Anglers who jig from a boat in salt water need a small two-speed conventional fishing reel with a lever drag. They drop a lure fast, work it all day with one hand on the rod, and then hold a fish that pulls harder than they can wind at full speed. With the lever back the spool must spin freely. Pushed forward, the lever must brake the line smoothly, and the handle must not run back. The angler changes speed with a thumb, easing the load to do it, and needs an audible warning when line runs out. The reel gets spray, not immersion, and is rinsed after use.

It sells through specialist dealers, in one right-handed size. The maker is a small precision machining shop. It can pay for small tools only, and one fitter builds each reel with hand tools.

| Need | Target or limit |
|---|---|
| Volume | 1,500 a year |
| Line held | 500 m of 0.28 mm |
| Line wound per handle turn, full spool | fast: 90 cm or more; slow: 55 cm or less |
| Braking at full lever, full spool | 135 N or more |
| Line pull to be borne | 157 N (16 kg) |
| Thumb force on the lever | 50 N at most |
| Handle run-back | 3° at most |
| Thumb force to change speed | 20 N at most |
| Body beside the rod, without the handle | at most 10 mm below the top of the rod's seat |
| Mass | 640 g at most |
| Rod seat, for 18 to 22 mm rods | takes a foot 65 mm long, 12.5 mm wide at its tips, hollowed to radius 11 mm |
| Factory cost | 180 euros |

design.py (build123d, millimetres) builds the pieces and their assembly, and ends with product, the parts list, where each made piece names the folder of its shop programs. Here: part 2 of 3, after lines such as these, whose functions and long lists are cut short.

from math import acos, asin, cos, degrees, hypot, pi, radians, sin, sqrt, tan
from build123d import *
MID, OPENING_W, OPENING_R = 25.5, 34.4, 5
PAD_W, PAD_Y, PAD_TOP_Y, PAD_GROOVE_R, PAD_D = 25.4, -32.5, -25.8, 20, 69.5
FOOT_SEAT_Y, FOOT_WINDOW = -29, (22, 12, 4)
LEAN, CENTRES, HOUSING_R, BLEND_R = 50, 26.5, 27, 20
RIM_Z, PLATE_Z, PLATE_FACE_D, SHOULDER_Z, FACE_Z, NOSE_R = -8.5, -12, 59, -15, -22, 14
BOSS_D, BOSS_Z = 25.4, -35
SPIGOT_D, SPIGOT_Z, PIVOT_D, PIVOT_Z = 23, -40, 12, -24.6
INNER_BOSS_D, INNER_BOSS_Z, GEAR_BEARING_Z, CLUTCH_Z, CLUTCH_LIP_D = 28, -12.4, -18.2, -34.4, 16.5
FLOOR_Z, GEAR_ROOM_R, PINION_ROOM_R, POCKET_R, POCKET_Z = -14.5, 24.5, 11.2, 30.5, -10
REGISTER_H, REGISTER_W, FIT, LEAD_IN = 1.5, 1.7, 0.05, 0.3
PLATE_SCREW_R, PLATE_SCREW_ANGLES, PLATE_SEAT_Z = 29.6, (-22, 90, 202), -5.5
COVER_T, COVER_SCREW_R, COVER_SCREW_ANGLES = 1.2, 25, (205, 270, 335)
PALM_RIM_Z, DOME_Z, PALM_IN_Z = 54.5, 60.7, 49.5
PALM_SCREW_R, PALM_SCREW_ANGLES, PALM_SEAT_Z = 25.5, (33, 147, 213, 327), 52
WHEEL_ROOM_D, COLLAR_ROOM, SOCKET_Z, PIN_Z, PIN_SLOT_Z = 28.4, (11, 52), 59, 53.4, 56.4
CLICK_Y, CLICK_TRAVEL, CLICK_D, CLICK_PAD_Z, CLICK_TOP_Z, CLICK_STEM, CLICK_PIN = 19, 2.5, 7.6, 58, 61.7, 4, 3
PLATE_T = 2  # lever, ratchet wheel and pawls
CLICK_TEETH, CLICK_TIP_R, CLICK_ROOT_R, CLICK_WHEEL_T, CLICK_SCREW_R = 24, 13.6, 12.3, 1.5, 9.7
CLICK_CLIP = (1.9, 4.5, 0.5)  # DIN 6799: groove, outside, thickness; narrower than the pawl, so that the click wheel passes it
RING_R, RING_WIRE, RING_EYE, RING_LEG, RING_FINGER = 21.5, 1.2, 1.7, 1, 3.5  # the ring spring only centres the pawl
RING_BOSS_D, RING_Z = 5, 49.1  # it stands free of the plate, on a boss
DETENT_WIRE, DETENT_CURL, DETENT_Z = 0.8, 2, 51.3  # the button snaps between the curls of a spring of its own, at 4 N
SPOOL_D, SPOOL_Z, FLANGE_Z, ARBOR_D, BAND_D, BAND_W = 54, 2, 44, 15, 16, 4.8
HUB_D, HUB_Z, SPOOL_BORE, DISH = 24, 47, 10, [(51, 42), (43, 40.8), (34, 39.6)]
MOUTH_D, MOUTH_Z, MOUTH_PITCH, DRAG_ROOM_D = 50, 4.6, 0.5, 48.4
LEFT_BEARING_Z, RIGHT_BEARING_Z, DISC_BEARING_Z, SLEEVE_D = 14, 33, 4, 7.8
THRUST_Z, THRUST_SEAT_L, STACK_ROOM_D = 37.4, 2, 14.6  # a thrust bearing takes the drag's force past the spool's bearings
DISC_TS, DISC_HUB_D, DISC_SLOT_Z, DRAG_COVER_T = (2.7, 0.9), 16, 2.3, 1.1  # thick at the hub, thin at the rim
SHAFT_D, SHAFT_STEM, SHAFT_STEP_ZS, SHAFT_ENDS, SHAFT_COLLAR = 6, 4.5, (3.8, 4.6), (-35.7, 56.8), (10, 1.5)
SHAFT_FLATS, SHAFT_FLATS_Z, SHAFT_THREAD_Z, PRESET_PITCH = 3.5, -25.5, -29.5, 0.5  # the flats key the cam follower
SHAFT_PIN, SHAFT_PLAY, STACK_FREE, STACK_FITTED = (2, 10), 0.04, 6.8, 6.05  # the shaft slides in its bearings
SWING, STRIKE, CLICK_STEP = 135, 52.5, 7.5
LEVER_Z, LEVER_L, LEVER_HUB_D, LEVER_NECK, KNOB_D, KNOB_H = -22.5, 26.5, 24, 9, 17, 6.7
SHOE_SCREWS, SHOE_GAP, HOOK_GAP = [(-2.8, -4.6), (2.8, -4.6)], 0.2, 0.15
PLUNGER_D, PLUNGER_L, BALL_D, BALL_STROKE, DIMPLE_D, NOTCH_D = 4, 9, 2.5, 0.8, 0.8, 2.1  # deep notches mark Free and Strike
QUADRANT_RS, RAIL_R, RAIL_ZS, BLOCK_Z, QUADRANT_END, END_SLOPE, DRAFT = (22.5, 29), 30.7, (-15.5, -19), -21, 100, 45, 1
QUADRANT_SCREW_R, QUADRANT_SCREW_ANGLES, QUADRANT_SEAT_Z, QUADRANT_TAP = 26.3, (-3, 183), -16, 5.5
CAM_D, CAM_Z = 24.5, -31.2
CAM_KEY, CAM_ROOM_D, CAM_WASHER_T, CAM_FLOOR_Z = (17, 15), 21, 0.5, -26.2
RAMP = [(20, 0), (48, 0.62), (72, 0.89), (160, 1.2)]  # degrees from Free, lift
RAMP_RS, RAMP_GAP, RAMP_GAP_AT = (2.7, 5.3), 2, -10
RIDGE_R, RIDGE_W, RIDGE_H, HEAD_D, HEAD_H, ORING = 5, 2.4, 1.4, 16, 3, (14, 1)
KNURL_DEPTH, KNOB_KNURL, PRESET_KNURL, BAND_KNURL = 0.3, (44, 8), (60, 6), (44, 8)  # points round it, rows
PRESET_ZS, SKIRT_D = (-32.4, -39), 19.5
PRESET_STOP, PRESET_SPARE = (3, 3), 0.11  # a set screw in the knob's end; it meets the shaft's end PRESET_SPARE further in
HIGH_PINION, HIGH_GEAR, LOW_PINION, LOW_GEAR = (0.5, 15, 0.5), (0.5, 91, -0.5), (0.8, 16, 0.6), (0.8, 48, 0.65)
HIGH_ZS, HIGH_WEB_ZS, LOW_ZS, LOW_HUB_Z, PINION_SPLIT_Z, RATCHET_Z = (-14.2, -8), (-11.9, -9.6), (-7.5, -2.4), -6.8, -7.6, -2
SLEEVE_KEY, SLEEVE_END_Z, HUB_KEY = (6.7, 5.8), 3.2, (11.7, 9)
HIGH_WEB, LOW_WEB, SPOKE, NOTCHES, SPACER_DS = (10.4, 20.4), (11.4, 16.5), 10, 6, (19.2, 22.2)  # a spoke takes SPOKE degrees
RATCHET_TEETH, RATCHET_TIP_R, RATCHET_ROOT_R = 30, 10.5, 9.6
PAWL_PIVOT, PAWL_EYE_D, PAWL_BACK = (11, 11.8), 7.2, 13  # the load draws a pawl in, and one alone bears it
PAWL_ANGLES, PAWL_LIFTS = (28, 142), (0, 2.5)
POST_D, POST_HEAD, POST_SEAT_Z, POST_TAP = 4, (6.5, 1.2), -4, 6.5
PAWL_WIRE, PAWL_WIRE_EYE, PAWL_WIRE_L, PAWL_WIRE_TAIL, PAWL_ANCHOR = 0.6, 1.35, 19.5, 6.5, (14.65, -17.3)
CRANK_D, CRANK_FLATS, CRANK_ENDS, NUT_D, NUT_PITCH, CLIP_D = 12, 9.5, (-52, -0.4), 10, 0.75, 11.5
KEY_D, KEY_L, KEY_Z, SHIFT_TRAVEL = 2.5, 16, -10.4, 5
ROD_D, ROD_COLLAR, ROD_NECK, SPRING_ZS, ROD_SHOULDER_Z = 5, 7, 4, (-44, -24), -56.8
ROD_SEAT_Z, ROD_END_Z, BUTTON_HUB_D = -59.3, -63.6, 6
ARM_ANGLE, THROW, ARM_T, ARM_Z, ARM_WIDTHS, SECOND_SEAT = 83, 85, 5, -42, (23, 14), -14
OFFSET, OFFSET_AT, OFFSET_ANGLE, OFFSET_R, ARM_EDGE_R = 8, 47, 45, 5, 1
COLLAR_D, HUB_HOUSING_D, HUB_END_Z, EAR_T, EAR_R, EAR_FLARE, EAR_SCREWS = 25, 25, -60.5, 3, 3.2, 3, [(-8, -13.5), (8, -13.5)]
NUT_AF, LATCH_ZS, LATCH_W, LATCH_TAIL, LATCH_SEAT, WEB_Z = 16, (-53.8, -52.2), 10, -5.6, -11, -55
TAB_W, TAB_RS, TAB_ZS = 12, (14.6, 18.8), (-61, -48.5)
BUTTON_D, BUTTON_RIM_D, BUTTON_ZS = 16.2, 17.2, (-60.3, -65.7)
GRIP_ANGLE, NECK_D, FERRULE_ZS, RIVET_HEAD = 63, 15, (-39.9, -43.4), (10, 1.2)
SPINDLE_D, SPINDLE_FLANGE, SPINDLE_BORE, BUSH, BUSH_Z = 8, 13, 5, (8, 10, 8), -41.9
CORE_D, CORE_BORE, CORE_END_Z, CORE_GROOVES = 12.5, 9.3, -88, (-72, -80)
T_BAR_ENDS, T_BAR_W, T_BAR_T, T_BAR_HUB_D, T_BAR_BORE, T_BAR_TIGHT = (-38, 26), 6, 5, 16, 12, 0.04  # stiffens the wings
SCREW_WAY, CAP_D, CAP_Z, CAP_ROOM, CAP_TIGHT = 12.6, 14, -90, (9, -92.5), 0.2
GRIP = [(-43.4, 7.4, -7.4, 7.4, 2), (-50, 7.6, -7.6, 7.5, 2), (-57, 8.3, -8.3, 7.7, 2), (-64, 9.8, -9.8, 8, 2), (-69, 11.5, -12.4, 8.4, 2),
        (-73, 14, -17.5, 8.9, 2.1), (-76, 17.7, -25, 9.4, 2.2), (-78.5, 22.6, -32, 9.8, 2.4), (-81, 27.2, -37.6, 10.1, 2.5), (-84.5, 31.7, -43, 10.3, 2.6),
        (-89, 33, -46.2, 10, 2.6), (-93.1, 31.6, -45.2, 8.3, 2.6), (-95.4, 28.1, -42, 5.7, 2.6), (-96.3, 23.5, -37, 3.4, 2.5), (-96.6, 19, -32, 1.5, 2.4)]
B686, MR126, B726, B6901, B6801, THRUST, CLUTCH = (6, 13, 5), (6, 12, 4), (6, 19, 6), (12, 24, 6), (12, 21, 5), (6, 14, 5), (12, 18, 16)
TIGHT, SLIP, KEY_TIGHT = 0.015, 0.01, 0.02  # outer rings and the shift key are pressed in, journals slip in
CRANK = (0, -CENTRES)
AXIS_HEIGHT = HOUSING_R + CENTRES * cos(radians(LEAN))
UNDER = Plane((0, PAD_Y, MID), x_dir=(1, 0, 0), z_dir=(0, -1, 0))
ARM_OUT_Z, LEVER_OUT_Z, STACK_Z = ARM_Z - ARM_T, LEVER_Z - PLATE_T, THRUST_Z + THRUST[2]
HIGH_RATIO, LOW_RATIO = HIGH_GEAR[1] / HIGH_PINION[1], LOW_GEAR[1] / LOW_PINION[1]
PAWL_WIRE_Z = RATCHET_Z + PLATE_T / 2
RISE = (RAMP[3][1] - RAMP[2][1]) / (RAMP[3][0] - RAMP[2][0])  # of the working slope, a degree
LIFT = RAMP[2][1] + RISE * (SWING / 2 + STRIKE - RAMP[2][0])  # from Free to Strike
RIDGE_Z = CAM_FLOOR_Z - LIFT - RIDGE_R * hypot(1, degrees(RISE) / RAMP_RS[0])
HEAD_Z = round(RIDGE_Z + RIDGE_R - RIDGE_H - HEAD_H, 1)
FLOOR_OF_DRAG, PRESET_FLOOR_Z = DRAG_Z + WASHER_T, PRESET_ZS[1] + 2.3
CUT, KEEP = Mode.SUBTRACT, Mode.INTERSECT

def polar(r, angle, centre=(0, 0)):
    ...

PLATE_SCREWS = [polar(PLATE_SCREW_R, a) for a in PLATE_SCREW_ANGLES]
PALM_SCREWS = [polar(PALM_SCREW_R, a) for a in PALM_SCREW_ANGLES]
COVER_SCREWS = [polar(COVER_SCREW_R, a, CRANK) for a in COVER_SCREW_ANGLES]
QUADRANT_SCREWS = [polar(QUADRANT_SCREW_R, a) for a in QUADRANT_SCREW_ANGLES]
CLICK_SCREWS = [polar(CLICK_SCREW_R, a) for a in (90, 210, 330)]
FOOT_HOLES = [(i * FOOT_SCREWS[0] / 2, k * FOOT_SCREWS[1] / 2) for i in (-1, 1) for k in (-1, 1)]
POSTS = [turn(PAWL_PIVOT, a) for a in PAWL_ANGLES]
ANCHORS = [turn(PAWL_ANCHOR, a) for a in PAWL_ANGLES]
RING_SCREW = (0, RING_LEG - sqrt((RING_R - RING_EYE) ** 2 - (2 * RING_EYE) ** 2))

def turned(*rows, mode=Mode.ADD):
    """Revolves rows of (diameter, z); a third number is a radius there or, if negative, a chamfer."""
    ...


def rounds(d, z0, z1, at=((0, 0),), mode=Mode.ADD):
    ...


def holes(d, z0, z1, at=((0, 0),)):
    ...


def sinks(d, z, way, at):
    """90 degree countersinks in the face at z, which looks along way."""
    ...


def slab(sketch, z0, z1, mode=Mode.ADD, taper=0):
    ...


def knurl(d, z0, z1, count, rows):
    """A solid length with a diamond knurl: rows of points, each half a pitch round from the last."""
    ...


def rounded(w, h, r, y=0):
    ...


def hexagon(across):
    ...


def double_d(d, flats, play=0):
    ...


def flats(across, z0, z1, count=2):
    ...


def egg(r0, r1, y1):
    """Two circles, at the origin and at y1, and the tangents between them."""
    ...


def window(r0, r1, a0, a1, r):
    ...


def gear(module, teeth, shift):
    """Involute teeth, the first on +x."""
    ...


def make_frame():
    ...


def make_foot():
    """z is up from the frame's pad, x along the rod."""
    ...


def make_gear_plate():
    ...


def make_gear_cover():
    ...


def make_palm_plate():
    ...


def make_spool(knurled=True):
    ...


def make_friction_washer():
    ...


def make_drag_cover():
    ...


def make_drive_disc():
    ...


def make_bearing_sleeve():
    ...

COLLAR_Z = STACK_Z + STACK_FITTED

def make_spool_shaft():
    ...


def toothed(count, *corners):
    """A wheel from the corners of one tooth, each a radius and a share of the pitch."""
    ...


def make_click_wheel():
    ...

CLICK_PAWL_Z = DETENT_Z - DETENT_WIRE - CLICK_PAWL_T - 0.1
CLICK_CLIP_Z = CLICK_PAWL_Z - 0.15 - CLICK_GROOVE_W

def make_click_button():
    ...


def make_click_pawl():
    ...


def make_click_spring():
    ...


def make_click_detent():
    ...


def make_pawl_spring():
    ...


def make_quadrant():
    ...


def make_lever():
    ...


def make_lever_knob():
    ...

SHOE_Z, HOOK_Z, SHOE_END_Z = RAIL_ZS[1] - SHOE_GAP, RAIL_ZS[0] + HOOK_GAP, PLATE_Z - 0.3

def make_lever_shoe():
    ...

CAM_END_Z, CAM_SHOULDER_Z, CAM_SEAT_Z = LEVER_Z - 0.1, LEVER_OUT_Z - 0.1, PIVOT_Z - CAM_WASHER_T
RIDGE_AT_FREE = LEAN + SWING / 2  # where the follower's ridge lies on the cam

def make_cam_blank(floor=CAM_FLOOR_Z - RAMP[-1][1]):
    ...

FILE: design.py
def make_cam():
    r0, r1 = RAMP_RS
    with BuildPart() as p:
        add(make_cam_blank(CAM_FLOOR_Z))
        for (a0, h0), (a1, h1) in zip(RAMP, RAMP[1:]):
            with BuildPart(mode=Mode.PRIVATE) as slope:
                with BuildSketch(Plane.XZ):
                    with Locations((r0, CAM_FLOOR_Z - h1)):
                        Rectangle(r1 - r0, 1.5, align=(Align.MIN, Align.MIN))
                sweep(path=Helix(360 * (h1 - h0) / (a1 - a0), h1 - h0, r0, (0, 0, CAM_FLOOR_Z - h1), mode=Mode.PRIVATE), is_frenet=True)
                split(bisect_by=Plane.XY.offset(CAM_FLOOR_Z), keep=Keep.BOTTOM)
            add([Rot(0, 0, RIDGE_AT_FREE - a1 + half) * slope.part for half in (0, 180)])
        slab(Rot(0, 0, RIDGE_AT_FREE - RAMP_GAP_AT) * rounded(2 * r1 + 4, RAMP_GAP, 0.5), CAM_FLOOR_Z, CAM_Z, CUT)
        flats(CAM_KEY[1], LEVER_Z, CAM_SHOULDER_Z)
    return p.part


ORING_Z, ORING_GROOVE = HEAD_Z + HEAD_H / 2, (HEAD_D - 1.7 * ORING[1], 1.4)


def make_cam_follower():
    under, (d, w) = HEAD_Z + HEAD_H, ORING_GROOVE
    with BuildPart() as p:
        turned((0, HEAD_Z), (HEAD_D - 0.1, HEAD_Z, -0.3), (HEAD_D - 0.1, ORING_Z - w / 2), (d, ORING_Z - w / 2), (d, ORING_Z + w / 2),
               (HEAD_D - 0.1, ORING_Z + w / 2), (HEAD_D - 0.1, under), (0, under))
        with BuildPart():
            with Locations(Pos(0, 0, RIDGE_Z) * Rot(0, 90, 0)):
                Cylinder(RIDGE_R, HEAD_D)
                Box(3 * RIDGE_R, RIDGE_W, HEAD_D, mode=KEEP)
            rounds(HEAD_D - 0.1, under, CAM_FLOOR_Z, mode=KEEP)
        slab(double_d(SHAFT_STEM, SHAFT_FLATS, 0.1), HEAD_Z, CAM_FLOOR_Z, CUT)
    return p.part


def make_preset_knob():
    (under, end), skirt = PRESET_ZS, HEAD_Z + HEAD_H - 0.4
    with BuildPart() as p:
        turned((0, end), (CAM_D, end, -1), (CAM_D, under, -0.8), (SKIRT_D, under), (SKIRT_D, skirt), (HEAD_D, skirt, -0.3),
               (HEAD_D, HEAD_Z), (0, HEAD_Z))
        knurl(CAM_D, end + 1, under - 0.8, *PRESET_KNURL)
        holes(SHAFT_STEM, HEAD_Z, PRESET_FLOOR_Z)
        holes(PRESET_STOP[0], PRESET_FLOOR_Z, end)
    return p.part


def make_preset_stop():
    d, length = PRESET_STOP
    with BuildPart() as p:
        add(make_pin(d, length))
        slab(hexagon(d / 2), 0, 0.4 * d, CUT)
    return p.part


def make_high_pinion():
    with BuildPart() as p:
        rounds(B726[0] - SLIP, FLOOR_Z - B726[2] + 0.2, FLOOR_Z)
        slab(gear(*HIGH_PINION), FLOOR_Z, PINION_SPLIT_Z)
        slab(double_d(*SLEEVE_KEY, -FIT), PINION_SPLIT_Z, SLEEVE_END_Z)
        holes(SHAFT_STEM, FACE_Z, SLEEVE_END_Z)  # it runs on the spool shaft
    return p.part


def make_low_pinion():
    with BuildPart() as p:
        slab(gear(*LOW_PINION), PINION_SPLIT_Z, RATCHET_Z)
        slab(double_d(*HUB_KEY), RATCHET_Z, DISC_SLOT_Z)
        slab(double_d(*SLEEVE_KEY, FIT), PINION_SPLIT_Z, DISC_SLOT_Z, CUT)
    return p.part


def gear_web(r0, r1):
    """The bore, the notches for the shift key and the windows of a main gear."""
    with BuildSketch() as s:
        Circle((CRANK_D + FIT) / 2)
        for k in range(NOTCHES // 2):
            SlotCenterToCenter(KEY_L, KEY_D + 0.3, rotation=360 * k / NOTCHES)
        with PolarLocations(0, NOTCHES):
            add(window(r0, r1, SPOKE / 2, 360 / NOTCHES - SPOKE / 2, 2.5))
    return s.sketch


HIGH_BOSS_Z, SPACER_Z = GEAR_BEARING_Z + B6901[2] + FIT, HIGH_WEB_ZS[1] + FIT

def make_high_gear():
    with BuildPart() as p:
        slab(gear(*HIGH_GEAR), *HIGH_ZS)
        for face, web in zip(HIGH_ZS, HIGH_WEB_ZS):  # dished, so that the crank's bearing lies inside the teeth
            holes(2 * HIGH_WEB[1], face, web)
        rounds(CRANK_D + 3, HIGH_BOSS_Z, HIGH_WEB_ZS[0])
        slab(gear_web(*HIGH_WEB), FLOOR_Z, 0, CUT)
    return p.part


def make_low_gear():
    with BuildPart() as p:
        slab(gear(*LOW_GEAR), *LOW_ZS)
        rounds(SPACER_DS[1], SPACER_Z, LOW_ZS[0])  # keeps the hubs further apart than the key is thick
        holes(SPACER_DS[0], SPACER_Z, LOW_HUB_Z)
        fillet(p.edges().filter_by(GeomType.CIRCLE).filter_by(lambda e: e.is_closed and e.arc_center.Z > SPACER_Z + 1), 0.5)
        slab(Rot(0, 0, 180 / LOW_GEAR[1]) * gear_web(*LOW_WEB), FLOOR_Z, 0, CUT)
    return p.part


def make_ratchet_wheel():
    with BuildPart() as p:
        with BuildSketch(Plane.XY.offset(RATCHET_Z)):
            toothed(RATCHET_TEETH, (RATCHET_TIP_R, 0.15), (RATCHET_TIP_R, 0.3), (RATCHET_ROOT_R, 0.3))
            add(double_d(*HUB_KEY, 0.1), mode=CUT)
        extrude(amount=PLATE_T)
    return p.part


def make_pawl():
    x, y = PAWL_PIVOT
    with BuildPart() as p:
        with BuildSketch(Plane.XY.offset(RATCHET_Z + FIT)):
            Circle(PAWL_EYE_D / 2)
            Polygon((RATCHET_ROOT_R + 0.1 - x, 0.1 - y), (PAWL_BACK - x, 0.1 - y), (PAWL_BACK - x, 0), (-0.2, 0), (RATCHET_TIP_R + 0.15 - x, 2 - y), align=None)
            Circle((POST_D + 0.1) / 2, mode=CUT)
        extrude(amount=PLATE_T)
    return p.part


POST_HEAD_Z, POST_END_Z = RATCHET_Z + PLATE_T + 0.15, POST_SEAT_Z - 5


def make_pawl_post():
    (d, h), shank, z = POST_HEAD, POST_D - 2 * SLIP, POST_SEAT_Z
    with BuildPart() as p:
        turned((0, POST_END_Z), (3, POST_END_Z, -0.4), (3, z - 1), (2.3, z - 1), (2.3, z), (shank, z), (shank, POST_HEAD_Z),
               (d, POST_HEAD_Z), (d, POST_HEAD_Z + h, -0.2), (0, POST_HEAD_Z + h))
        with Locations((0, 0, POST_HEAD_Z + h)):
            Box(10, 1, h, mode=CUT)
    return p.part


CLIP_Z, COLLAR_FLOOR_Z = LOW_ZS[1] + FIT, SPIGOT_Z - FIT

def make_crank_shaft():
    (z0, z1), d = CRANK_ENDS, CRANK_D - SLIP
    with BuildPart() as p:
        turned((ROD_COLLAR, z0), (NUT_D, z0, -0.5), (NUT_D, ARM_OUT_Z - 0.8), (NUT_D - 1, ARM_OUT_Z - 0.8), (NUT_D - 1, ARM_OUT_Z + 0.4), (d, ARM_OUT_Z + 0.4, -0.3),
               (d, CLIP_Z), (CLIP_D, CLIP_Z), (CLIP_D, CLIP_Z + 1.1), (d, CLIP_Z + 1.1), (d, z1), (ROD_D, z1), (ROD_D, SPRING_ZS[1]), (ROD_COLLAR, SPRING_ZS[1]))
        flats(CRANK_FLATS, z0, COLLAR_FLOOR_Z, 4)
        with BuildSketch(Plane.XZ):
            with Locations((0, KEY_Z + SHIFT_TRAVEL / 2)):
                SlotCenterToCenter(SHIFT_TRAVEL, KEY_D + 0.1, rotation=90)
        extrude(amount=CRANK_D, both=True, mode=CUT)
    return p.part


def make_shift_rod():
    end, d, collar, z = KEY_Z + 2.8, ROD_D - 0.1, ROD_COLLAR - 0.1, ROD_SEAT_Z
    with BuildPart() as p:
        turned((0, ROD_END_Z), (3, ROD_END_Z, -0.4), (3, z - 1), (2.3, z - 1), (2.3, z), (ROD_NECK, z), (ROD_NECK, ROD_SHOULDER_Z), (collar, ROD_SHOULDER_Z),
               (collar, SPRING_ZS[0]), (d, SPRING_ZS[0]), (d, end, -0.3), (0, end))
        with Locations(Pos(0, 0, KEY_Z) * Rot(90, 0, 0)):
            Cylinder((KEY_D - KEY_TIGHT) / 2, 10, mode=CUT)
    return p.part


def make_shift_button():
    z0, z1 = BUTTON_ZS
    with BuildPart() as p:
        turned((0, ROD_SEAT_Z), (BUTTON_HUB_D, ROD_SEAT_Z), (BUTTON_HUB_D, z0), (BUTTON_D, z0, -0.3), (BUTTON_D, z1 + 2.2), (BUTTON_RIM_D, z1 + 1.4),
               (BUTTON_RIM_D, z1, 0.6), (0, z1))
        holes(3, ROD_SEAT_Z, z1 + 0.7)
    return p.part


def make_collar():
    """It sits on the shaft's square against the shoulder, and backs the crank arm with its whole face."""
    z0, floor = BOSS_Z - 0.3, COLLAR_FLOOR_Z
    with BuildPart() as p:
        turned((SPIGOT_D + 0.4, z0), (COLLAR_D, z0, -0.3), (COLLAR_D, ARM_Z, -0.6), (0, ARM_Z), (0, floor), (SPIGOT_D + 0.4, floor))
        slab(arm_seat(), ARM_Z, floor, CUT)
        with BuildSketch(Plane.XY.offset(floor)):  # only the bearing's inner ring is touched
            Circle(SPIGOT_D / 2 + 0.2)
            Circle(CRANK_D / 2 + 1.4, mode=CUT)
        extrude(amount=-0.4, mode=CUT)
    return p.part


def arm_face(t):
    """The crank arm's side view at t outside its inner face: flat, bend, slope, bend, flat."""
    a, run = radians(OFFSET_ANGLE), OFFSET / tan(radians(OFFSET_ANGLE))
    lead, z = (OFFSET_R + ARM_T / 2) * tan(a / 2), ARM_Z - t
    with BuildLine() as line:
        Line((-35, z), (OFFSET_AT - lead, z))
        up = JernArc((OFFSET_AT - lead, z), (1, 0), OFFSET_R + t, OFFSET_ANGLE)
        down = JernArc((OFFSET_AT + run + lead, z + OFFSET), (-1, 0), OFFSET_R + ARM_T - t, OFFSET_ANGLE)
        Line(up @ 1, down @ 1)
        Line(down @ 0, (THROW + 20, z + OFFSET))
    return line.line


def arm_outline():
    with BuildSketch() as s:
        with Locations((0, SECOND_SEAT / 2)):
            SlotCenterToCenter(-SECOND_SEAT, ARM_WIDTHS[0], rotation=90)
        add(egg(ARM_WIDTHS[0] / 2, ARM_WIDTHS[1] / 2, THROW))
    return s.sketch


def arm_seat():
    with BuildSketch() as s:
        Circle((CRANK_D + FIT) / 2)
        Rectangle(CRANK_FLATS + FIT, CRANK_FLATS + FIT, mode=KEEP)
    return s.sketch


ARM_TAPS = EAR_SCREWS + [(x, SECOND_SEAT - y) for x, y in EAR_SCREWS]  # on the second seat the hub housing is turned round


def make_crank_arm():
    with BuildPart() as p:
        with BuildSketch(Plane.YZ):
            with BuildLine():
                add([arm_face(0), arm_face(ARM_T)])
                Line((-35, ARM_Z), (-35, ARM_OUT_Z))
                Line((THROW + 20, ARM_Z + OFFSET), (THROW + 20, ARM_OUT_Z + OFFSET))
            make_face()
        extrude(amount=20, both=True)
        slab(arm_outline(), ARM_OUT_Z - 1, 0, KEEP)
        sides = p.faces().filter_by(lambda f: abs(f.normal_at().Z) < 0.01)
        fillet([e for f in p.faces() - sides for e in f.edges() if e in sides.edges()], ARM_EDGE_R)
        for y in (0, SECOND_SEAT):
            slab(Pos(0, y) * arm_seat(), ARM_OUT_Z, ARM_Z, CUT)
        holes(SPINDLE_D, ARM_OUT_Z, 0, [(0, THROW)])
        holes(2, ARM_OUT_Z, ARM_Z, ARM_TAPS)
    return p.part


LATCH_SPRING_D, LATCH_HOLE, LATCH_SPARE = 2, ROD_COLLAR + 0.2, 0.5  # it can be pressed LATCH_SPARE past letting go
LATCH_TRAVEL = (ROD_COLLAR - 0.1 - ROD_NECK) / 2


def make_hub_housing():
    with BuildPart() as p:
        turned((0, ARM_OUT_Z), (HUB_HOUSING_D, ARM_OUT_Z), (HUB_HOUSING_D, HUB_END_Z, -0.5), (0, HUB_END_Z))
        (x, y), ears = EAR_SCREWS[1], ARM_OUT_Z - EAR_T
        with BuildPart():
            turned((0, ARM_OUT_Z), (2 * HUB_HOUSING_D, ARM_OUT_Z), (2 * HUB_HOUSING_D, ears), (HUB_HOUSING_D, ears, EAR_FLARE), (HUB_HOUSING_D, WEB_Z), (0, WEB_Z))
            slab(rounded(2 * (x + EAR_R), 2 * EAR_R - y, EAR_R, y / 2), ARM_OUT_Z, WEB_Z, KEEP)
        with BuildSketch(Plane.XY.offset(ARM_OUT_Z)) as nut:  # twelve points take the tightened nut, and keep it from undoing
            for a in (0, 30):
                RegularPolygon((NUT_AF + 1.2) / 2, 6, major_radius=False, rotation=a)
            fillet(nut.vertices().sort_by_distance((0, 0))[12:], 2)
        extrude(amount=LATCH_ZS[1] - ARM_OUT_Z, mode=CUT)
        slab(rounded(LATCH_W + 0.3, 22, 1.5, LATCH_TAIL - LATCH_SPARE + 11), ARM_OUT_Z, LATCH_ZS[0] - 0.1, CUT)
        slab(rounded(LATCH_SPRING_D + 0.4, -LATCH_SEAT, 1, LATCH_SEAT / 2), ARM_OUT_Z, LATCH_ZS[0] - 0.4, CUT)
        holes(LATCH_HOLE, ARM_OUT_Z, HUB_END_Z)
        holes(BUTTON_RIM_D + 0.2, WEB_Z, HUB_END_Z)
        holes(2.2, ARM_OUT_Z, ears, EAR_SCREWS)
        holes(6, ears - 0.75, WEB_Z, EAR_SCREWS)
        sinks(6, ears - 0.75, -1, EAR_SCREWS)
    return p.part


def make_latch():
    (r0, r1), (z0, z1) = TAB_RS, LATCH_ZS
    with BuildPart() as p:
        for z in TAB_ZS:
            slab(rounded(TAB_W, r1 - r0, 1.9, (r0 + r1) / 2), z1, z, taper=DRAFT)
        fillet(p.edges().group_by(Axis.Z)[0] + p.edges().group_by(Axis.Z)[-1], 1.5)
        with BuildSketch(Plane.XY.offset(z0)) as s:
            with Locations((0, LATCH_TAIL)):
                RectangleRounded(LATCH_W, r0 + 2.5 - LATCH_TAIL, 1.5, align=(Align.CENTER, Align.MIN))
            with Locations((0, (LATCH_HOLE + LATCH_SPARE - ROD_COLLAR + 0.1) / 2)):
                SlotCenterToCenter(LATCH_SPARE, LATCH_HOLE, rotation=90, mode=CUT)
        extrude(amount=z1 - z0)
    return p.part


def make_grip_spindle(riveted=True):
    inside, (head, h), end = ARM_Z + OFFSET, RIVET_HEAD, CORE_END_Z - 0.2
    with BuildPart() as p:
        turned((0, end), (SPINDLE_D - FIT, end, -0.3), (SPINDLE_D - FIT, BUSH_Z + 0.1), (SPINDLE_FLANGE, BUSH_Z + 0.1),
               (SPINDLE_FLANGE, inside - ARM_T), (SPINDLE_D, inside - ARM_T), (SPINDLE_D, inside), (0, inside))
        rounds(*((head, inside, inside + h) if riveted else (SPINDLE_D, inside, inside + h * (head ** 2 - SPINDLE_BORE ** 2) / (SPINDLE_D ** 2 - SPINDLE_BORE ** 2))))
        holes(SPINDLE_BORE, end + 12, 0)
        holes(3.3, end, 0)
        holes(4, end, end + 9)
    return p.part


BUSH_ZS, T_BAR_Z = (BUSH_Z - BUSH[2], CORE_END_Z), CORE_END_Z + T_BAR_T


def make_grip_core():
    step = T_BAR_BORE + T_BAR_TIGHT
    with BuildPart() as p:
        turned((CORE_BORE, FERRULE_ZS[0]), (NECK_D, FERRULE_ZS[0], -0.3), (NECK_D, FERRULE_ZS[1]), (CORE_D, FERRULE_ZS[1]), (CORE_D, T_BAR_Z),
               (step, T_BAR_Z), (step, CORE_END_Z, -0.2), (CORE_BORE, CORE_END_Z))
        holes(SPINDLE_FLANGE + 0.4, FERRULE_ZS[0], BUSH_Z)
        for z in BUSH_ZS:  # each bush sits against a shoulder
            holes(BUSH[1], z, z + BUSH[2])
        for z in CORE_GROOVES:  # the rubber keys into them
            turned((CORE_D - 0.8, z), (CORE_D, z), (CORE_D, z + 3), (CORE_D - 0.8, z + 3), mode=CUT)
    return p.part


def make_grip_bar():
    y0, y1 = T_BAR_ENDS
    with BuildPart() as p:
        with BuildSketch(Plane.XY.offset(CORE_END_Z)) as s:
            Circle(T_BAR_HUB_D / 2)
            add(rounded(T_BAR_W, y1 - y0, T_BAR_W / 2, (y0 + y1) / 2))
            fillet(s.vertices().filter_by(lambda v: 1 < abs(v.Y) < T_BAR_HUB_D / 2), 4)
            Circle(T_BAR_BORE / 2, mode=CUT)
        extrude(amount=T_BAR_T)
    return p.part


def grip_insert():
    with BuildPart() as p:
        add([make_grip_core(), make_grip_bar()])
        rounds(T_BAR_HUB_D, CORE_END_Z, T_BAR_Z)
        holes(BUSH[1], CORE_END_Z, T_BAR_Z)
    return p.part


def grip_body():
    sections = []
    eased = [[u + (v - u) * share for u, v in zip(a, b)] for a, b in zip(GRIP, GRIP[1:]) for share in (0.25, 0.75)]
    for z, top, bottom, half, n in [GRIP[0], *eased[1:-1], GRIP[-1]]:
        full = lambda v: abs(v) ** (2 / n) * (1 if v > 0 else -1)
        points = [(half * full(x), (top + bottom) / 2 + (top - bottom) / 2 * full(y), z) for x, y in (polar(1, a) for a in range(0, 360, 30))]
        sections.append(Wire(Edge.make_spline([Vector(q) for q in points], periodic=True, parameters=list(range(13)))))
    return Solid.make_loft(sections)


def make_grip():
    with BuildPart() as p:
        add(grip_body())
        add(grip_insert(), mode=CUT)
        holes(BUSH[1] + 1, FERRULE_ZS[0], CORE_END_Z)
        holes(SCREW_WAY, CORE_END_Z, CAP_Z)  # the way in for the screw
        holes(CAP_D, CAP_Z, GRIP[-1][0] - 1)
    return p.part


def make_grip_cap():
    with BuildPart() as p:
        add(grip_body())
        rounds(CAP_D + CAP_TIGHT, CAP_Z, GRIP[-1][0] - 1, mode=KEEP)
        holes(CAP_ROOM[0], CAP_Z, CAP_ROOM[1])
    return p.part


def make_ring(bore, d, h):
    """Washers, bushes, bearing rings, and coil springs at their fitted length."""
    with BuildPart() as p:
        rounds(d, 0, h)
        holes(bore, 0, h)
    return p.part


# Coil springs: wire, outside, active coils, free length, fitted length
SEPARATION_SPRING = (0.7, 7.8, 2.5, 8.5, LEFT_BEARING_Z - DISC_BEARING_Z - B686[2])
SHIFT_SPRING = (0.7, 6.7, 8, 27, SPRING_ZS[1] - SPRING_ZS[0])
LATCH_SPRING = (0.3, LATCH_SPRING_D, 9, 7.8, LATCH_TAIL - LATCH_SEAT)


def make_coil_spring(d, outer, coils, free, fitted):
    return make_ring(outer - 2 * d, outer, fitted)


def make_races(bore, d, w):
    split_d = bore + 0.32 * (d - bore)
    return make_ring(bore, split_d, w), make_ring(split_d + 0.4, d, w)


def make_thrust_races(bore, d, w):
    """The housing washer with the balls in their cage, and the shaft washer."""
    return make_ring(bore + 0.2, d, 0.7 * w), Pos(0, 0, 0.7 * w) * make_ring(bore, d - 0.2, 0.3 * w)


def make_screw(kind, d, length):
    """Cap, button, pan or countersunk screw, with its socket."""
    head, h = {"cap": (1.8 * d, d), "button": (1.9 * d, 0.55 * d), "pan": (2 * d, 0.8 * d), "sunk": (2.24 * d, 0), "small sunk": (1.9 * d, 0)}[kind]
    crown = [(head, 0), (head, h, 0.1 * d if kind == "cap" else 0.75 * h)] if h else [(d, (d - head) / 2), (head, 0)]
    with BuildPart() as p:
        turned((0, -length), (d, -length, -0.1 * d), *([(d, 0)] if h else []), *crown, (0, h))
        slab(hexagon(0.64 * d), h, h - 0.4 * d, CUT)  # cross recesses too
    return p.part


def make_pin(d, length):
    with BuildPart() as p:
        turned((0, 0), (d, 0, -0.1 * d), (d, length, -0.1 * d), (0, length))
    return p.part


def make_nut():
    with BuildPart() as p:
        slab(hexagon(NUT_AF), 0, NUT_D / 2)
        holes(NUT_D, 0, NUT_D / 2)
    return p.part


def make_clip(groove, d, t, gap):
    with BuildPart() as p:
        add(make_ring(groove, d, t))
        Box(gap, d, 3 * t, align=(Align.CENTER, Align.MIN, Align.CENTER), mode=CUT)
    return p.part


def make_disc_springs():
    """Four nested pairs, face to face, squeezed as at Strike."""
    pair, h = 1.4, STACK_FITTED / 4
    half = [(12.5, 2 * h - (h - pair)), (12.5, h - pair), (6.2, 0), (6.2, pair), (12, h), (6.2, 2 * h - pair)]
    with BuildPart() as p:
        turned((6.7, 2 * h), *half, *[(d, STACK_FITTED - z) for d, z in half[::-1]])
    return p.part


def make_o_ring():
    with BuildPart() as p:
        Torus(sum(ORING) / 2 + 0.1, ORING[1] / 2)
    return p.part


def make_plunger():
    with BuildPart() as body:
        turned((0, -PLUNGER_L), (PLUNGER_D, -PLUNGER_L, -0.35), (PLUNGER_D, 0, -0.35), (BALL_D + 0.1, 0), (BALL_D + 0.1, -5), (0, -5))
    with BuildPart() as ball:
        Sphere(BALL_D / 2)
    return body.part, ball.part


if __name__ == "__main__":
    side = Plane((0, 0, AXIS_HEIGHT), x_dir=(0, 1, 0), z_dir=(1, 0, 0)).location
    gears = side * Rot(0, 0, -LEAN)
    pinion_turn = (90 - ARM_ANGLE) * HIGH_RATIO
    pinions = gears * Rot(0, 0, pinion_turn - 90)
    low_gear = gears * Pos(*CRANK) * Rot(0, 0, 90 + 180 / LOW_GEAR[1] - pinion_turn / LOW_RATIO)
    crank = gears * Pos(*CRANK) * Rot(0, 0, ARM_ANGLE - 90)
    grip = crank * Pos(0, THROW) * Rot(0, 0, GRIP_ANGLE + LEAN - ARM_ANGLE)
    lever = gears * Rot(0, 0, STRIKE)
    knob = lever * Pos(0, LEVER_L)
    foot = side * UNDER.location * Rot(180, 0, 0)
    click = side * Pos(0, CLICK_Y)
    pawls = [gears * Pos(*xy) * Rot(0, 0, a + lift) for xy, a, lift in zip(POSTS, PAWL_ANGLES, PAWL_LIFTS)]
    leaves = [gears * Pos(*xy, PAWL_WIRE_Z) * Rot(0, 0, a) for xy, a in zip(ANCHORS, PAWL_ANGLES)]
    up, flip = lambda z: Pos(0, 0, z), Rot(180, 0, 0)
    in686, out686 = make_races(*B686)
    in126, out126 = make_races(*MR126)
    in726, out726 = make_races(*B726)
    in6901, out6901 = make_races(*B6901)
    in6801, out6801 = make_races(*B6801)
    thrust_cage, thrust_race = make_thrust_races(*THRUST)
    rollers, cup = make_races(*CLUTCH)
    plunger, ball = make_plunger()
    pawl, post, leaf = make_pawl(), make_pawl_post(), make_pawl_spring()
    bush = make_ring(BUSH[0], BUSH[1] + FIT, BUSH[2])  # sold oversize, for an H7 seat
    clutch = crank * up(CLUTCH_Z)
    sunk_ball = NOTCH_D / 2 - (sqrt(2) - 1) * BALL_D / 2  # how deep it lies in a notch
    assembly = Compound(children=[
        side * make_frame(),  # Frame-1
        foot * make_foot(),  # Foot-1

        *[foot * Pos(x, y, FOOT_SEAT_Y - PAD_Y) * make_screw("button", 3, 6) for x, y in FOOT_HOLES],  # Foot screw
        gears * make_gear_plate(),  # Gear plate-1
        *[gears * Pos(*xy, PLATE_SEAT_Z) * flip * make_screw("cap", 2.5, 10) for xy in PLATE_SCREWS],  # Gear plate screw
        gears * make_gear_cover(),  # Gear cover-1
        *[gears * Pos(*xy, COVER_T) * make_screw("small sunk", 1.6, 4) for xy in COVER_SCREWS],  # Cover screw
        side * make_palm_plate(),  # Palm plate-1
        *[side * Pos(*xy, PALM_SEAT_Z) * make_screw("cap", 2.5, 5) for xy in PALM_SCREWS],  # Palm plate screw
        click * make_click_button(),  # Click button-1
        click * up(DETENT_Z - DETENT_WIRE / 2) * make_click_detent(),  # Click detent-1
        click * make_click_pawl(),  # Click pawl-1
        click * up(CLICK_CLIP_Z + 0.02) * make_clip(*CLICK_CLIP, 1.6),  # Click clip-1
        side * up(RING_Z - RING_WIRE / 2) * make_click_spring(),  # Click spring-1
        side * Pos(*RING_SCREW, RING_Z - RING_WIRE) * flip * make_screw("pan", 2, 4),  # Spring screw-1
        side * make_spool(),  # Spool-1
        side * make_friction_washer(),  # Friction washer-1
        side * make_drag_cover(),  # Drag cover-1
        side * make_click_wheel(),  # Click wheel-1
        *[side * Pos(*xy, HUB_Z + CLICK_WHEEL_T) * make_screw("sunk", 2, 5) for xy in CLICK_SCREWS],  # Click wheel screw
        *[side * up(z) * in686 for z in (LEFT_BEARING_Z, DISC_BEARING_Z)],  # Light bearing inner
        *[side * up(z) * out686 for z in (LEFT_BEARING_Z, DISC_BEARING_Z)],  # Light bearing outer
        side * up(RIGHT_BEARING_Z) * in126,  # Spool bearing inner-1

        side * up(RIGHT_BEARING_Z) * out126,  # Spool bearing outer-1
        side * up(THRUST_Z) * thrust_cage,  # Thrust bearing cage-1
        side * up(THRUST_Z) * thrust_race,  # Thrust bearing race-1
        side * make_bearing_sleeve(),  # Bearing sleeve-1
        side * up(DISC_BEARING_Z + B686[2]) * make_coil_spring(*SEPARATION_SPRING),  # Separation spring-1
        side * up(STACK_Z) * make_disc_springs(),  # Disc springs-1
        side * make_spool_shaft(),  # Spool shaft-1
        side * up(PIN_Z) * Rot(0, 90, 0) * up(-SHAFT_PIN[1] / 2) * make_pin(*SHAFT_PIN),  # Shaft pin-1
        pinions * make_drive_disc(),  # Drive disc-1
        pinions * make_high_pinion(),  # High pinion-1
        pinions * make_low_pinion(),  # Low pinion-1
        pinions * make_ratchet_wheel(),  # Ratchet wheel-1
        side * up(FLOOR_Z - B726[2]) * in726,  # Pinion bearing inner-1
        side * up(FLOOR_Z - B726[2]) * out726,  # Pinion bearing outer-1
        *[place * pawl for place in pawls],  # Pawl
        *[gears * Pos(*xy) * post for xy in POSTS],  # Pawl post
        *[place * leaf for place in leaves],  # Pawl spring
        *[gears * Pos(*xy, PAWL_WIRE_Z + PAWL_WIRE / 2) * make_screw("pan", 2, 4) for xy in ANCHORS],  # Spring screw
        crank * Rot(0, 0, -90) * make_high_gear(),  # High gear-1
        low_gear * make_low_gear(),  # Low gear-1
        crank * make_crank_shaft(),  # Crank shaft-1
        crank * up(CLIP_Z + 0.05) * make_clip(CLIP_D, 15.7, 1, 3.3),  # Crank circlip-1
        crank * up(GEAR_BEARING_Z) * in6901,  # Gear bearing inner-1
        crank * up(GEAR_BEARING_Z) * out6901,  # Gear bearing outer-1
        crank * up(SPIGOT_Z) * in6801,  # Crank bearing inner-1
        crank * up(SPIGOT_Z) * out6801,  # Crank bearing outer-1
        clutch * cup,  # Clutch cup-1
        clutch * rollers,  # Clutch rollers-1
        crank * make_shift_rod(),  # Shift rod-1
        crank * up(KEY_Z) * Rot(90, 0, 0) * up(-KEY_L / 2) * make_pin(KEY_D, KEY_L),  # Shift key-1
        crank * up(SPRING_ZS[0]) * make_coil_spring(*SHIFT_SPRING),  # Shift spring-1
        crank * make_shift_button(),  # Shift button-1
        crank * make_collar(),  # Collar-1
        crank * make_crank_arm(),  # Crank arm-1
        crank * up(ARM_OUT_Z - NUT_D / 2) * make_nut(),  # Crank nut-1
        crank * make_hub_housing(),  # Hub housing-1
        *[crank * Pos(*xy, ARM_OUT_Z - EAR_T) * flip * make_screw("sunk", 2, 8) for xy in EAR_SCREWS],  # Sunk screw
        crank * make_latch(),  # Latch-1
        crank * Pos(0, LATCH_SEAT, sum(LATCH_ZS) / 2) * Rot(-90, 0, 0) * make_coil_spring(*LATCH_SPRING),  # Latch spring-1
        grip * make_grip_spindle(),  # Grip spindle-1
        grip * make_grip_core(),  # Grip core-1
        grip * make_grip_bar(),  # Grip bar-1
        grip * make_grip(),  # Grip-1
        grip * make_grip_cap(),  # Grip cap-1
        *[grip * up(z) * bush for z in BUSH_ZS],  # Grip bush
        grip * up(CORE_END_Z - 1.2) * make_ring(4.3, 12, 1),  # Grip washer-1
        grip * up(CORE_END_Z - 1.2) * flip * make_screw("button", 4, 8),  # Grip screw-1
        gears * make_quadrant(),  # Quadrant-1
        *[gears * Pos(*xy, QUADRANT_SEAT_Z) * flip * make_screw("pan", 2, 8) for xy in QUADRANT_SCREWS],  # Quadrant screw
        gears * up(LEVER_Z) * make_ring(PIVOT_D + 0.1, 22, FACE_Z - LEVER_Z),  # Lever washer-1
        lever * make_lever(),  # Lever-1
        knob * make_lever_knob(),  # Lever knob-1
        knob * make_lever_shoe(),  # Lever shoe-1
        *[knob * Pos(*xy, SHOE_Z - 0.05) * make_screw("sunk", 2, 8) for xy in SHOE_SCREWS],  # Sunk screw
        knob * up(SHOE_Z) * plunger,  # Plunger body-1
        knob * up(RAIL_ZS[1] + sunk_ball - BALL_D / 2) * ball,  # Plunger ball-1
        gears * up(CAM_SEAT_Z) * make_ring(5, PIVOT_D, CAM_WASHER_T),  # Cam washer-1
        lever * make_cam(),  # Cam-1
        side * make_cam_follower(),  # Cam follower-1
        gears * up(ORING_Z) * make_o_ring(),  # O-ring-1
        gears * make_preset_knob(),  # Preset knob-1
        gears * up(SHAFT_ENDS[0] - PRESET_SPARE - PRESET_STOP[1]) * make_preset_stop(),  # Preset stop-1
    ])

    GOLD, BLACK, BRIGHT, STEEL = "gold", "#1d1d20 anodised aluminium", "chrome", "stainless steel"  # GOLD is dyed anodising, BRIGHT a mirror polish
    ALU, ALU_SHEET, SPRING = "aluminium 6061-T6", "aluminium 5052-H32", "stainless spring steel 301"
    BAR, SHEET, HARD = "stainless steel 303", "stainless steel 304", "stainless steel 420"
    made = {
        "Frame": (ALU, GOLD), "Gear plate": (ALU, GOLD), "Palm plate": (ALU, GOLD), "Crank arm": (ALU_SHEET, GOLD),
        "Gear cover": (ALU_SHEET, BLACK), "Foot": (ALU, BLACK),
        "Spool": (ALU, "#35333a anodised aluminium"), "Drag cover": (ALU, BLACK), "Drive disc": (BAR, STEEL),
        "Friction washer": ("phenolic laminate", "black plastic"),
        "Bearing sleeve": (ALU, BLACK), "Spool shaft": (HARD, STEEL), "Separation spring": (SHEET, STEEL),
        "Click wheel": (SHEET, STEEL), "Click pawl": (HARD, STEEL), "Click button": (BAR, BRIGHT), "Click spring": (SPRING, STEEL), "Click detent": (SPRING, STEEL),
        "Quadrant": ("PA6-GF30", "#38383c plastic"), "Lever": (ALU_SHEET, BLACK), "Lever knob": (ALU, "aluminium"), "Lever shoe": (ALU, BLACK),
        "Cam": (HARD, STEEL), "Cam follower": (HARD, STEEL), "Preset knob": (ALU, BLACK),
        "High pinion": (HARD, STEEL), "Low pinion": (HARD, STEEL), "High gear": (HARD, STEEL), "Low gear": (HARD, STEEL),
        "Ratchet wheel": (HARD, STEEL), "Pawl": (HARD, STEEL), "Pawl post": (BAR, STEEL), "Pawl spring": (SPRING, STEEL),
        "Crank shaft": (HARD, STEEL), "Shift rod": (BAR, STEEL), "Shift spring": (SHEET, STEEL), "Shift button": (ALU, BLACK),
        "Collar": (ALU, BLACK), "Hub housing": (ALU, BLACK), "Latch": ("PA6-GF30", "black plastic"), "Latch spring": (SHEET, STEEL),
        "Grip core": (ALU, BLACK), "Grip bar": (ALU_SHEET, "aluminium"), "Grip cap": ("rubber EPDM", "black rubber"),
        "Grip spindle": (SHEET, STEEL), "Grip": ("rubber EPDM", "black rubber")}  # the spindle's bar is cold-drawn, the rubber 90 Shore A
    standard = {
        "Foot screw": "ISO7380 M3x6", "Gear plate screw": "ISO4762 M2.5x10", "Palm plate screw": "ISO4762 M2.5x5", "Spring screw": "ISO7045 M2x4",
        "Click wheel screw": "ISO10642 M2x5", "Sunk screw": "ISO10642 M2x8", "Quadrant screw": "ISO7045 M2x8", "Grip screw": "ISO7380 M4x8",
        "Crank nut": "ISO4035 M10x0.75", "Click clip": "DIN6799 1.9",
        "Light bearing inner": "BEARING 686", "Light bearing outer": "BEARING 686", "Gear bearing inner": "BEARING 6901", "Gear bearing outer": "BEARING 6901",
        "Crank bearing inner": "BEARING 6801", "Crank bearing outer": "BEARING 6801"}
    units = {
        **dict.fromkeys(("Spool bearing inner", "Spool bearing outer"), "ball bearing MR126 ZZ, 6 x 12 x 4"),
        **dict.fromkeys(("Thrust bearing cage", "Thrust bearing race"), "thrust ball bearing F6-14M, 6 x 14 x 5, static rating 1.6 kN"),
        **dict.fromkeys(("Pinion bearing inner", "Pinion bearing outer"), "angular contact ball bearing 726 AC, 6 x 19 x 6, 25 degrees"),
        **dict.fromkeys(("Clutch cup", "Clutch rollers"), "one-way roller clutch HF1216, stainless, 12 x 18 x 16"),
        **dict.fromkeys(("Plunger body", "Plunger ball"), "ball plunger M4 x 9, slot, locking patch, 4 to 9 N"),
        "Disc springs": "stack of eight disc springs DIN 2093 A, 12.5 x 6.2 x 0.7, four nested pairs, 1320 N at 0.9 mm",
        "Shift key": "hardened dowel pin ISO 8734 2.5 x 16",
        "Shaft pin": "coiled spring pin ISO 8750 2 x 10",
        "Preset stop": "socket set screw ISO 4026 M3 x 3",
        "Crank circlip": "shaft circlip DIN 471 12 x 1", "Grip washer": "large washer ISO 7093 M4", "Cover screw": "countersunk screw ISO 7046 M1.6 x 4"}
    pieces = {name: {"folder": name.lower().replace(" ", "_"), "material": m, "finish": f} for name, (m, f) in made.items()}
    for name, kind in (standard | units).items():
        hardened = any(word in name for word in ("bearing", "Clutch", "Shift key"))
        material = HARD if hardened else SPRING if name in ("Disc springs", "Crank circlip", "Click clip", "Shaft pin") else "stainless steel 316"
        pieces[name] = {"bought": kind, "material": material, "finish": STEEL}
    pieces["Foot screw"]["finish"] = "blackened steel"
    pieces |= {"O-ring": {"bought": "ORING 14x1", "material": "rubber NBR"},
               "Lever washer": {"bought": "thrust washer 12 x 22 x 0.5, glass-filled PTFE", "material": "PTFE", "finish": "white plastic"},
               "Cam washer": {"bought": "thrust washer 5 x 12 x 0.5, glass-filled PTFE", "material": "PTFE", "finish": "white plastic"},
               "Grip bush": {"bought": "plain bush 8 x 10 x 8, plastic", "material": "acetal (POM)", "finish": "grey plastic"}}
    for name, grams in {"Crank bearing inner": 2.2, "Crank bearing outer": 4, "Clutch cup": 5, "Clutch rollers": 6, "Light bearing inner": 1,
                        "Light bearing outer": 1.7, "Spool bearing inner": 0.6, "Spool bearing outer": 1.1, "Pinion bearing inner": 2.6, "Pinion bearing outer": 5.5,
                        "Gear bearing inner": 3.5, "Gear bearing outer": 6.5, "Thrust bearing cage": 2.2, "Thrust bearing race": 1.3}.items():
        pieces[name]["grams"] = grams
    pieces["Grip spindle"]["set"] = True
    for name in ("Click spring", "Click detent", "Pawl spring"):
        pieces[name]["flexible"] = True

    def thread(name, male, d, pitch, z0, z1, *places):
        pieces[name].setdefault("threads", []).extend({"male": male, "d": d, "pitch": pitch, "from": [*xy, z0], "to": [*xy, z1]} for xy in places or [(0, 0)])

    thread("Cover screw", True, 1.6, 0.35, -0.8, -4)
    thread("Plunger body", True, PLUNGER_D, 0.7, -PLUNGER_L, 0)
    thread("Preset stop", True, PRESET_STOP[0], 0.5, 0, PRESET_STOP[1])
    thread("Spool", False, MOUTH_D, MOUTH_PITCH, SPOOL_Z, MOUTH_Z)
    thread("Drag cover", True, MOUTH_D, MOUTH_PITCH, SPOOL_Z, MOUTH_Z)
    thread("Spool shaft", True, SHAFT_STEM, PRESET_PITCH, SHAFT_ENDS[0], SHAFT_THREAD_Z)
    thread("Preset knob", False, SHAFT_STEM, PRESET_PITCH, HEAD_Z, PRESET_FLOOR_Z)
    thread("Shift rod", True, 3, 0.5, ROD_END_Z, ROD_SEAT_Z - 1)
    thread("Shift button", False, 3, 0.5, ROD_SEAT_Z, ROD_END_Z)
    thread("Pawl post", True, 3, 0.5, POST_END_Z, POST_SEAT_Z - 1)
    thread("Gear plate", False, 3, 0.5, POST_SEAT_Z, POST_SEAT_Z - POST_TAP, *POSTS)

    at = lambda place, x=0, y=0, z=0: list((place * Pos(x, y, z)).position)
    way = lambda place, x, y, z: list((place * Pos(x, y, z)).position - place.position)
    copies = lambda name, *numbers: [f"{name}-{n}" for n in numbers]
    one = lambda *names: [f"{name}-1" for name in names]
    put = lambda names, origin, travel=60: {"put": names, "from": origin, "travel": travel}
    hinge = lambda name, on, moves, place, **more: {"name": name, "type": "hinge", "on": on, "moves": moves, "at": at(place), "axis": PALM, **more}
    slide = lambda name, on, moves, place, axis, ends: {"name": name, "type": "slide", "on": on, "moves": moves, "at": at(place), "axis": axis, "range": ends}
    PALM, GEAR, UP, DOWN = [1, 0, 0], [-1, 0, 0], [0, 0, 1], [0, 0, -1]
    FREE, FULL = -SWING / 2 - STRIKE, SWING / 2 - STRIKE
    along_arm, latch_z = way(crank, 0, 1, 0), sum(LATCH_ZS) / 2

    product = {
        "name": "Two-speed lever-drag jigging reel",
        "yearly": 1500,
        "pieces": pieces,
        "bodies": {
            "frame": one("Frame", "Gear plate", "Palm plate", "Foot"),
            # The high gear is loose on the shaft and turns with it only while the key is in it
            "crank": one("Crank shaft", "Crank circlip", "Clutch rollers", "Collar", "Crank arm", "Crank nut", "Hub housing", "High gear", "Shift spring",
                         "Latch spring", "Grip spindle", "Grip washer", "Grip screw", "Gear bearing inner", "Crank bearing inner") + copies("Sunk screw", 1, 2),
            "grip": one("Grip core", "Grip bar", "Grip", "Grip cap") + copies("Grip bush", 1, 2),
            "shift rod": one("Shift rod", "Shift key", "Shift button"),
            "latch": one("Latch"),
            "low gear": one("Low gear"),
            "pinions": one("High pinion", "Low pinion", "Ratchet wheel", "Drive disc", "Pinion bearing inner") + ["Light bearing outer-2"],
            "disc race": ["Light bearing inner-2"],
            "first pawl": ["Pawl-1"],
            "second pawl": ["Pawl-2"],
            "lever": one("Lever", "Lever knob", "Lever shoe", "Plunger body", "Cam") + copies("Sunk screw", 3, 4),
            "ball": one("Plunger ball"),
            "follower": one("Cam follower", "O-ring"),
            "preset knob": one("Preset knob", "Preset stop"),
            "shaft": one("Spool shaft", "Shaft pin", "Disc springs"),
            "sleeve": one("Bearing sleeve", "Light bearing inner", "Spool bearing inner", "Thrust bearing race", "Separation spring"),
            "spool": one("Spool", "Friction washer", "Drag cover", "Click wheel", "Light bearing outer", "Spool bearing outer", "Thrust bearing cage")
            + copies("Click wheel screw", 1, 2, 3),
            "click button": one("Click button", "Click clip"),
            "click pawl": one("Click pawl")},
        "joins": [  # screws, pawl posts, shift button and drag cover also have thread locker
            ["Friction washer-1", "Spool-1", "glue"], ["Grip-1", "Grip core-1", "overmould"], ["Grip-1", "Grip bar-1", "overmould"],
            ["Grip spindle-1", "Crank arm-1", "stake"], ["Click clip-1", "Click button-1", "snap"], ["Crank circlip-1", "Crank shaft-1", "snap"],
            *[[a, b, "press"] for a, b in (
                one("Shaft pin", "Spool shaft"), one("Shift key", "Shift rod"), one("Light bearing outer", "Spool"), one("Spool bearing outer", "Spool"),
                ["Light bearing outer-2", "Drive disc-1"], one("Pinion bearing outer", "Gear plate"), one("Clutch cup", "Gear plate"),
                one("Gear bearing outer", "Gear plate"), one("Crank bearing outer", "Gear plate"), one("Grip bush", "Grip core"), ["Grip bush-2", "Grip core-1"],
                one("Thrust bearing cage", "Spool"), one("Grip bar", "Grip core"), one("Grip cap", "Grip"))]],

        "joints": [
            hinge("crank", "frame", "crank", crank, holds_by="hand"),  # clutch and pawls let it turn forward only
            hinge("grip", "crank", "grip", grip * up(CORE_END_Z / 2), holds_by="hand"),
            hinge("pinions", "frame", "pinions", side),
            hinge("low gear", "frame", "low gear", crank),
            hinge("disc race", "pinions", "disc race", side),
            slide("shift", "crank", "shift rod", crank * up(KEY_Z), PALM, [0, SHIFT_TRAVEL]),
            slide("latch", "crank", "latch", crank * up(latch_z), along_arm, [0, LATCH_TRAVEL]) | {"after": {"shift": SHIFT_TRAVEL}},
            *[hinge(name, "frame", name, place, range=[-1 - lift, 6 - lift]) for name, place, lift in zip(("first pawl", "second pawl"), pawls, PAWL_LIFTS)],
            hinge("lever", "frame", "lever", side * up(LEVER_Z), range=[FREE, FULL], holds_by=one("Plunger ball", "Quadrant")),
            slide("detent", "lever", "ball", knob * up(SHOE_Z), GEAR, [SHOE_GAP + sunk_ball - BALL_STROKE, SHOE_GAP + sunk_ball]),
            slide("lift", "frame", "follower", side * up(HEAD_Z), GEAR, [-LIFT - 0.02, FULL * RISE + 0.01]),
            slide("draw", "frame", "shaft", side, GEAR, [-LIFT - 0.5, 0.12]),
            # The preset is set at Free; the knob comes off once the crank arm is turned aside
            hinge("preset", "shaft", "preset knob", side * up(HEAD_Z), holds_by=one("O-ring", "Preset knob"), after={"lever": FREE, "crank": 90})
            | {"type": "screw", "pitch": PRESET_PITCH, "range": [360 * (SHAFT_ENDS[0] - HEAD_Z - 0.5) / PRESET_PITCH, 360 * PRESET_SPARE / PRESET_PITCH], "comes_out": True},
            slide("squeeze", "shaft", "sleeve", side * up(MID), GEAR, [-0.11, STACK_FREE - STACK_FITTED]),
            hinge("spool", "sleeve", "spool", side * up(MID)),
            slide("clicker", "frame", "click button", click * up(PALM_IN_Z), DOWN, [0, CLICK_TRAVEL]) | {"holds_by": one("Click detent", "Click button")},
            hinge("click", "click button", "click pawl", click * up(CLICK_PAWL_Z), range=[-38, 38], after={"clicker": CLICK_TRAVEL}, holds_by=one("Click spring", "Click pawl"))],
        "stops": [
            *[{"joint": "lever", "at": a, "between": one("Lever shoe", "Quadrant")} for a in (FREE, FULL)],
            *[{"joint": "shift", "at": a, "between": one("Shift key", "Crank shaft")} for a in (0, SHIFT_TRAVEL)],
            *[{"joint": "clicker", "at": a, "between": one("Click button", "Palm plate")} for a in (0, CLICK_TRAVEL)],
            {"joint": "latch", "at": LATCH_TRAVEL, "between": one("Latch", "Shift rod")}],
        "couples": [  # high gear; with the button in, the key drives the low gear at 3.0 to 1 and the high gear idles
            {"follows": "pinions", "drive": "crank", "ratio": -HIGH_RATIO, "between": one("High pinion", "High gear")},
            {"follows": "low gear", "drive": "pinions", "ratio": -1 / LOW_RATIO, "between": one("Low gear", "Low pinion")},
            # A face clutch: it slips at the drag that is set, and is open at Free
            {"follows": "spool", "drive": "pinions", "ratio": 1, "friction": True, "between": one("Friction washer", "Drive disc")}],
        "followers": [
            {"joint": "lift", "between": one("Cam follower", "Cam"), "toward": -1},
            {"joint": "draw", "between": one("Preset knob", "Cam follower"), "toward": -1},
            {"joint": "squeeze", "between": one("Friction washer", "Drive disc"), "toward": 1},
            {"joint": "detent", "between": one("Plunger ball", "Quadrant"), "toward": -1},
            {"joint": "first pawl", "between": ["Pawl-1", "Ratchet wheel-1"], "toward": -1},
            {"joint": "second pawl", "between": ["Pawl-2", "Ratchet wheel-1"], "toward": -1},
            {"joint": "click", "between": one("Click pawl", "Click wheel"), "pushed": True}],  # the ring spring brings it back after each tooth
        "bends": [one("Click spring", "Click pawl"), one("Click detent", "Click button")],

        "springs": [
            *[{"copy": f"Pawl spring-{n}", "from": ["frame", at(leaf_at)], "to": [body, at(leaf_at, -PAWL_WIRE_EYE, PAWL_WIRE_L)]}
              for n, leaf_at, body in zip((1, 2), leaves, ("first pawl", "second pawl"))],
            {"copy": "Shift spring-1", "from": ["shift rod", at(crank, z=SPRING_ZS[0])], "to": ["crank", at(crank, z=SPRING_ZS[1])]},
            {"copy": "Latch spring-1", "from": ["crank", at(crank, 0, LATCH_SEAT, latch_z)], "to": ["latch", at(crank, 0, LATCH_TAIL, latch_z)]},
            {"copy": "Separation spring-1", "from": ["disc race", at(side, z=DISC_BEARING_Z + B686[2])], "to": ["sleeve", at(side, z=LEFT_BEARING_Z)]},
            {"copy": "Disc springs-1", "from": ["sleeve", at(side, z=STACK_Z)], "to": ["shaft", at(side, z=COLLAR_Z)]}],
        "order": [
            {"put": one("Frame")},
            put(one("Foot"), DOWN, 20),
            put(copies("Foot screw", 1, 2, 3, 4), UP, 70),
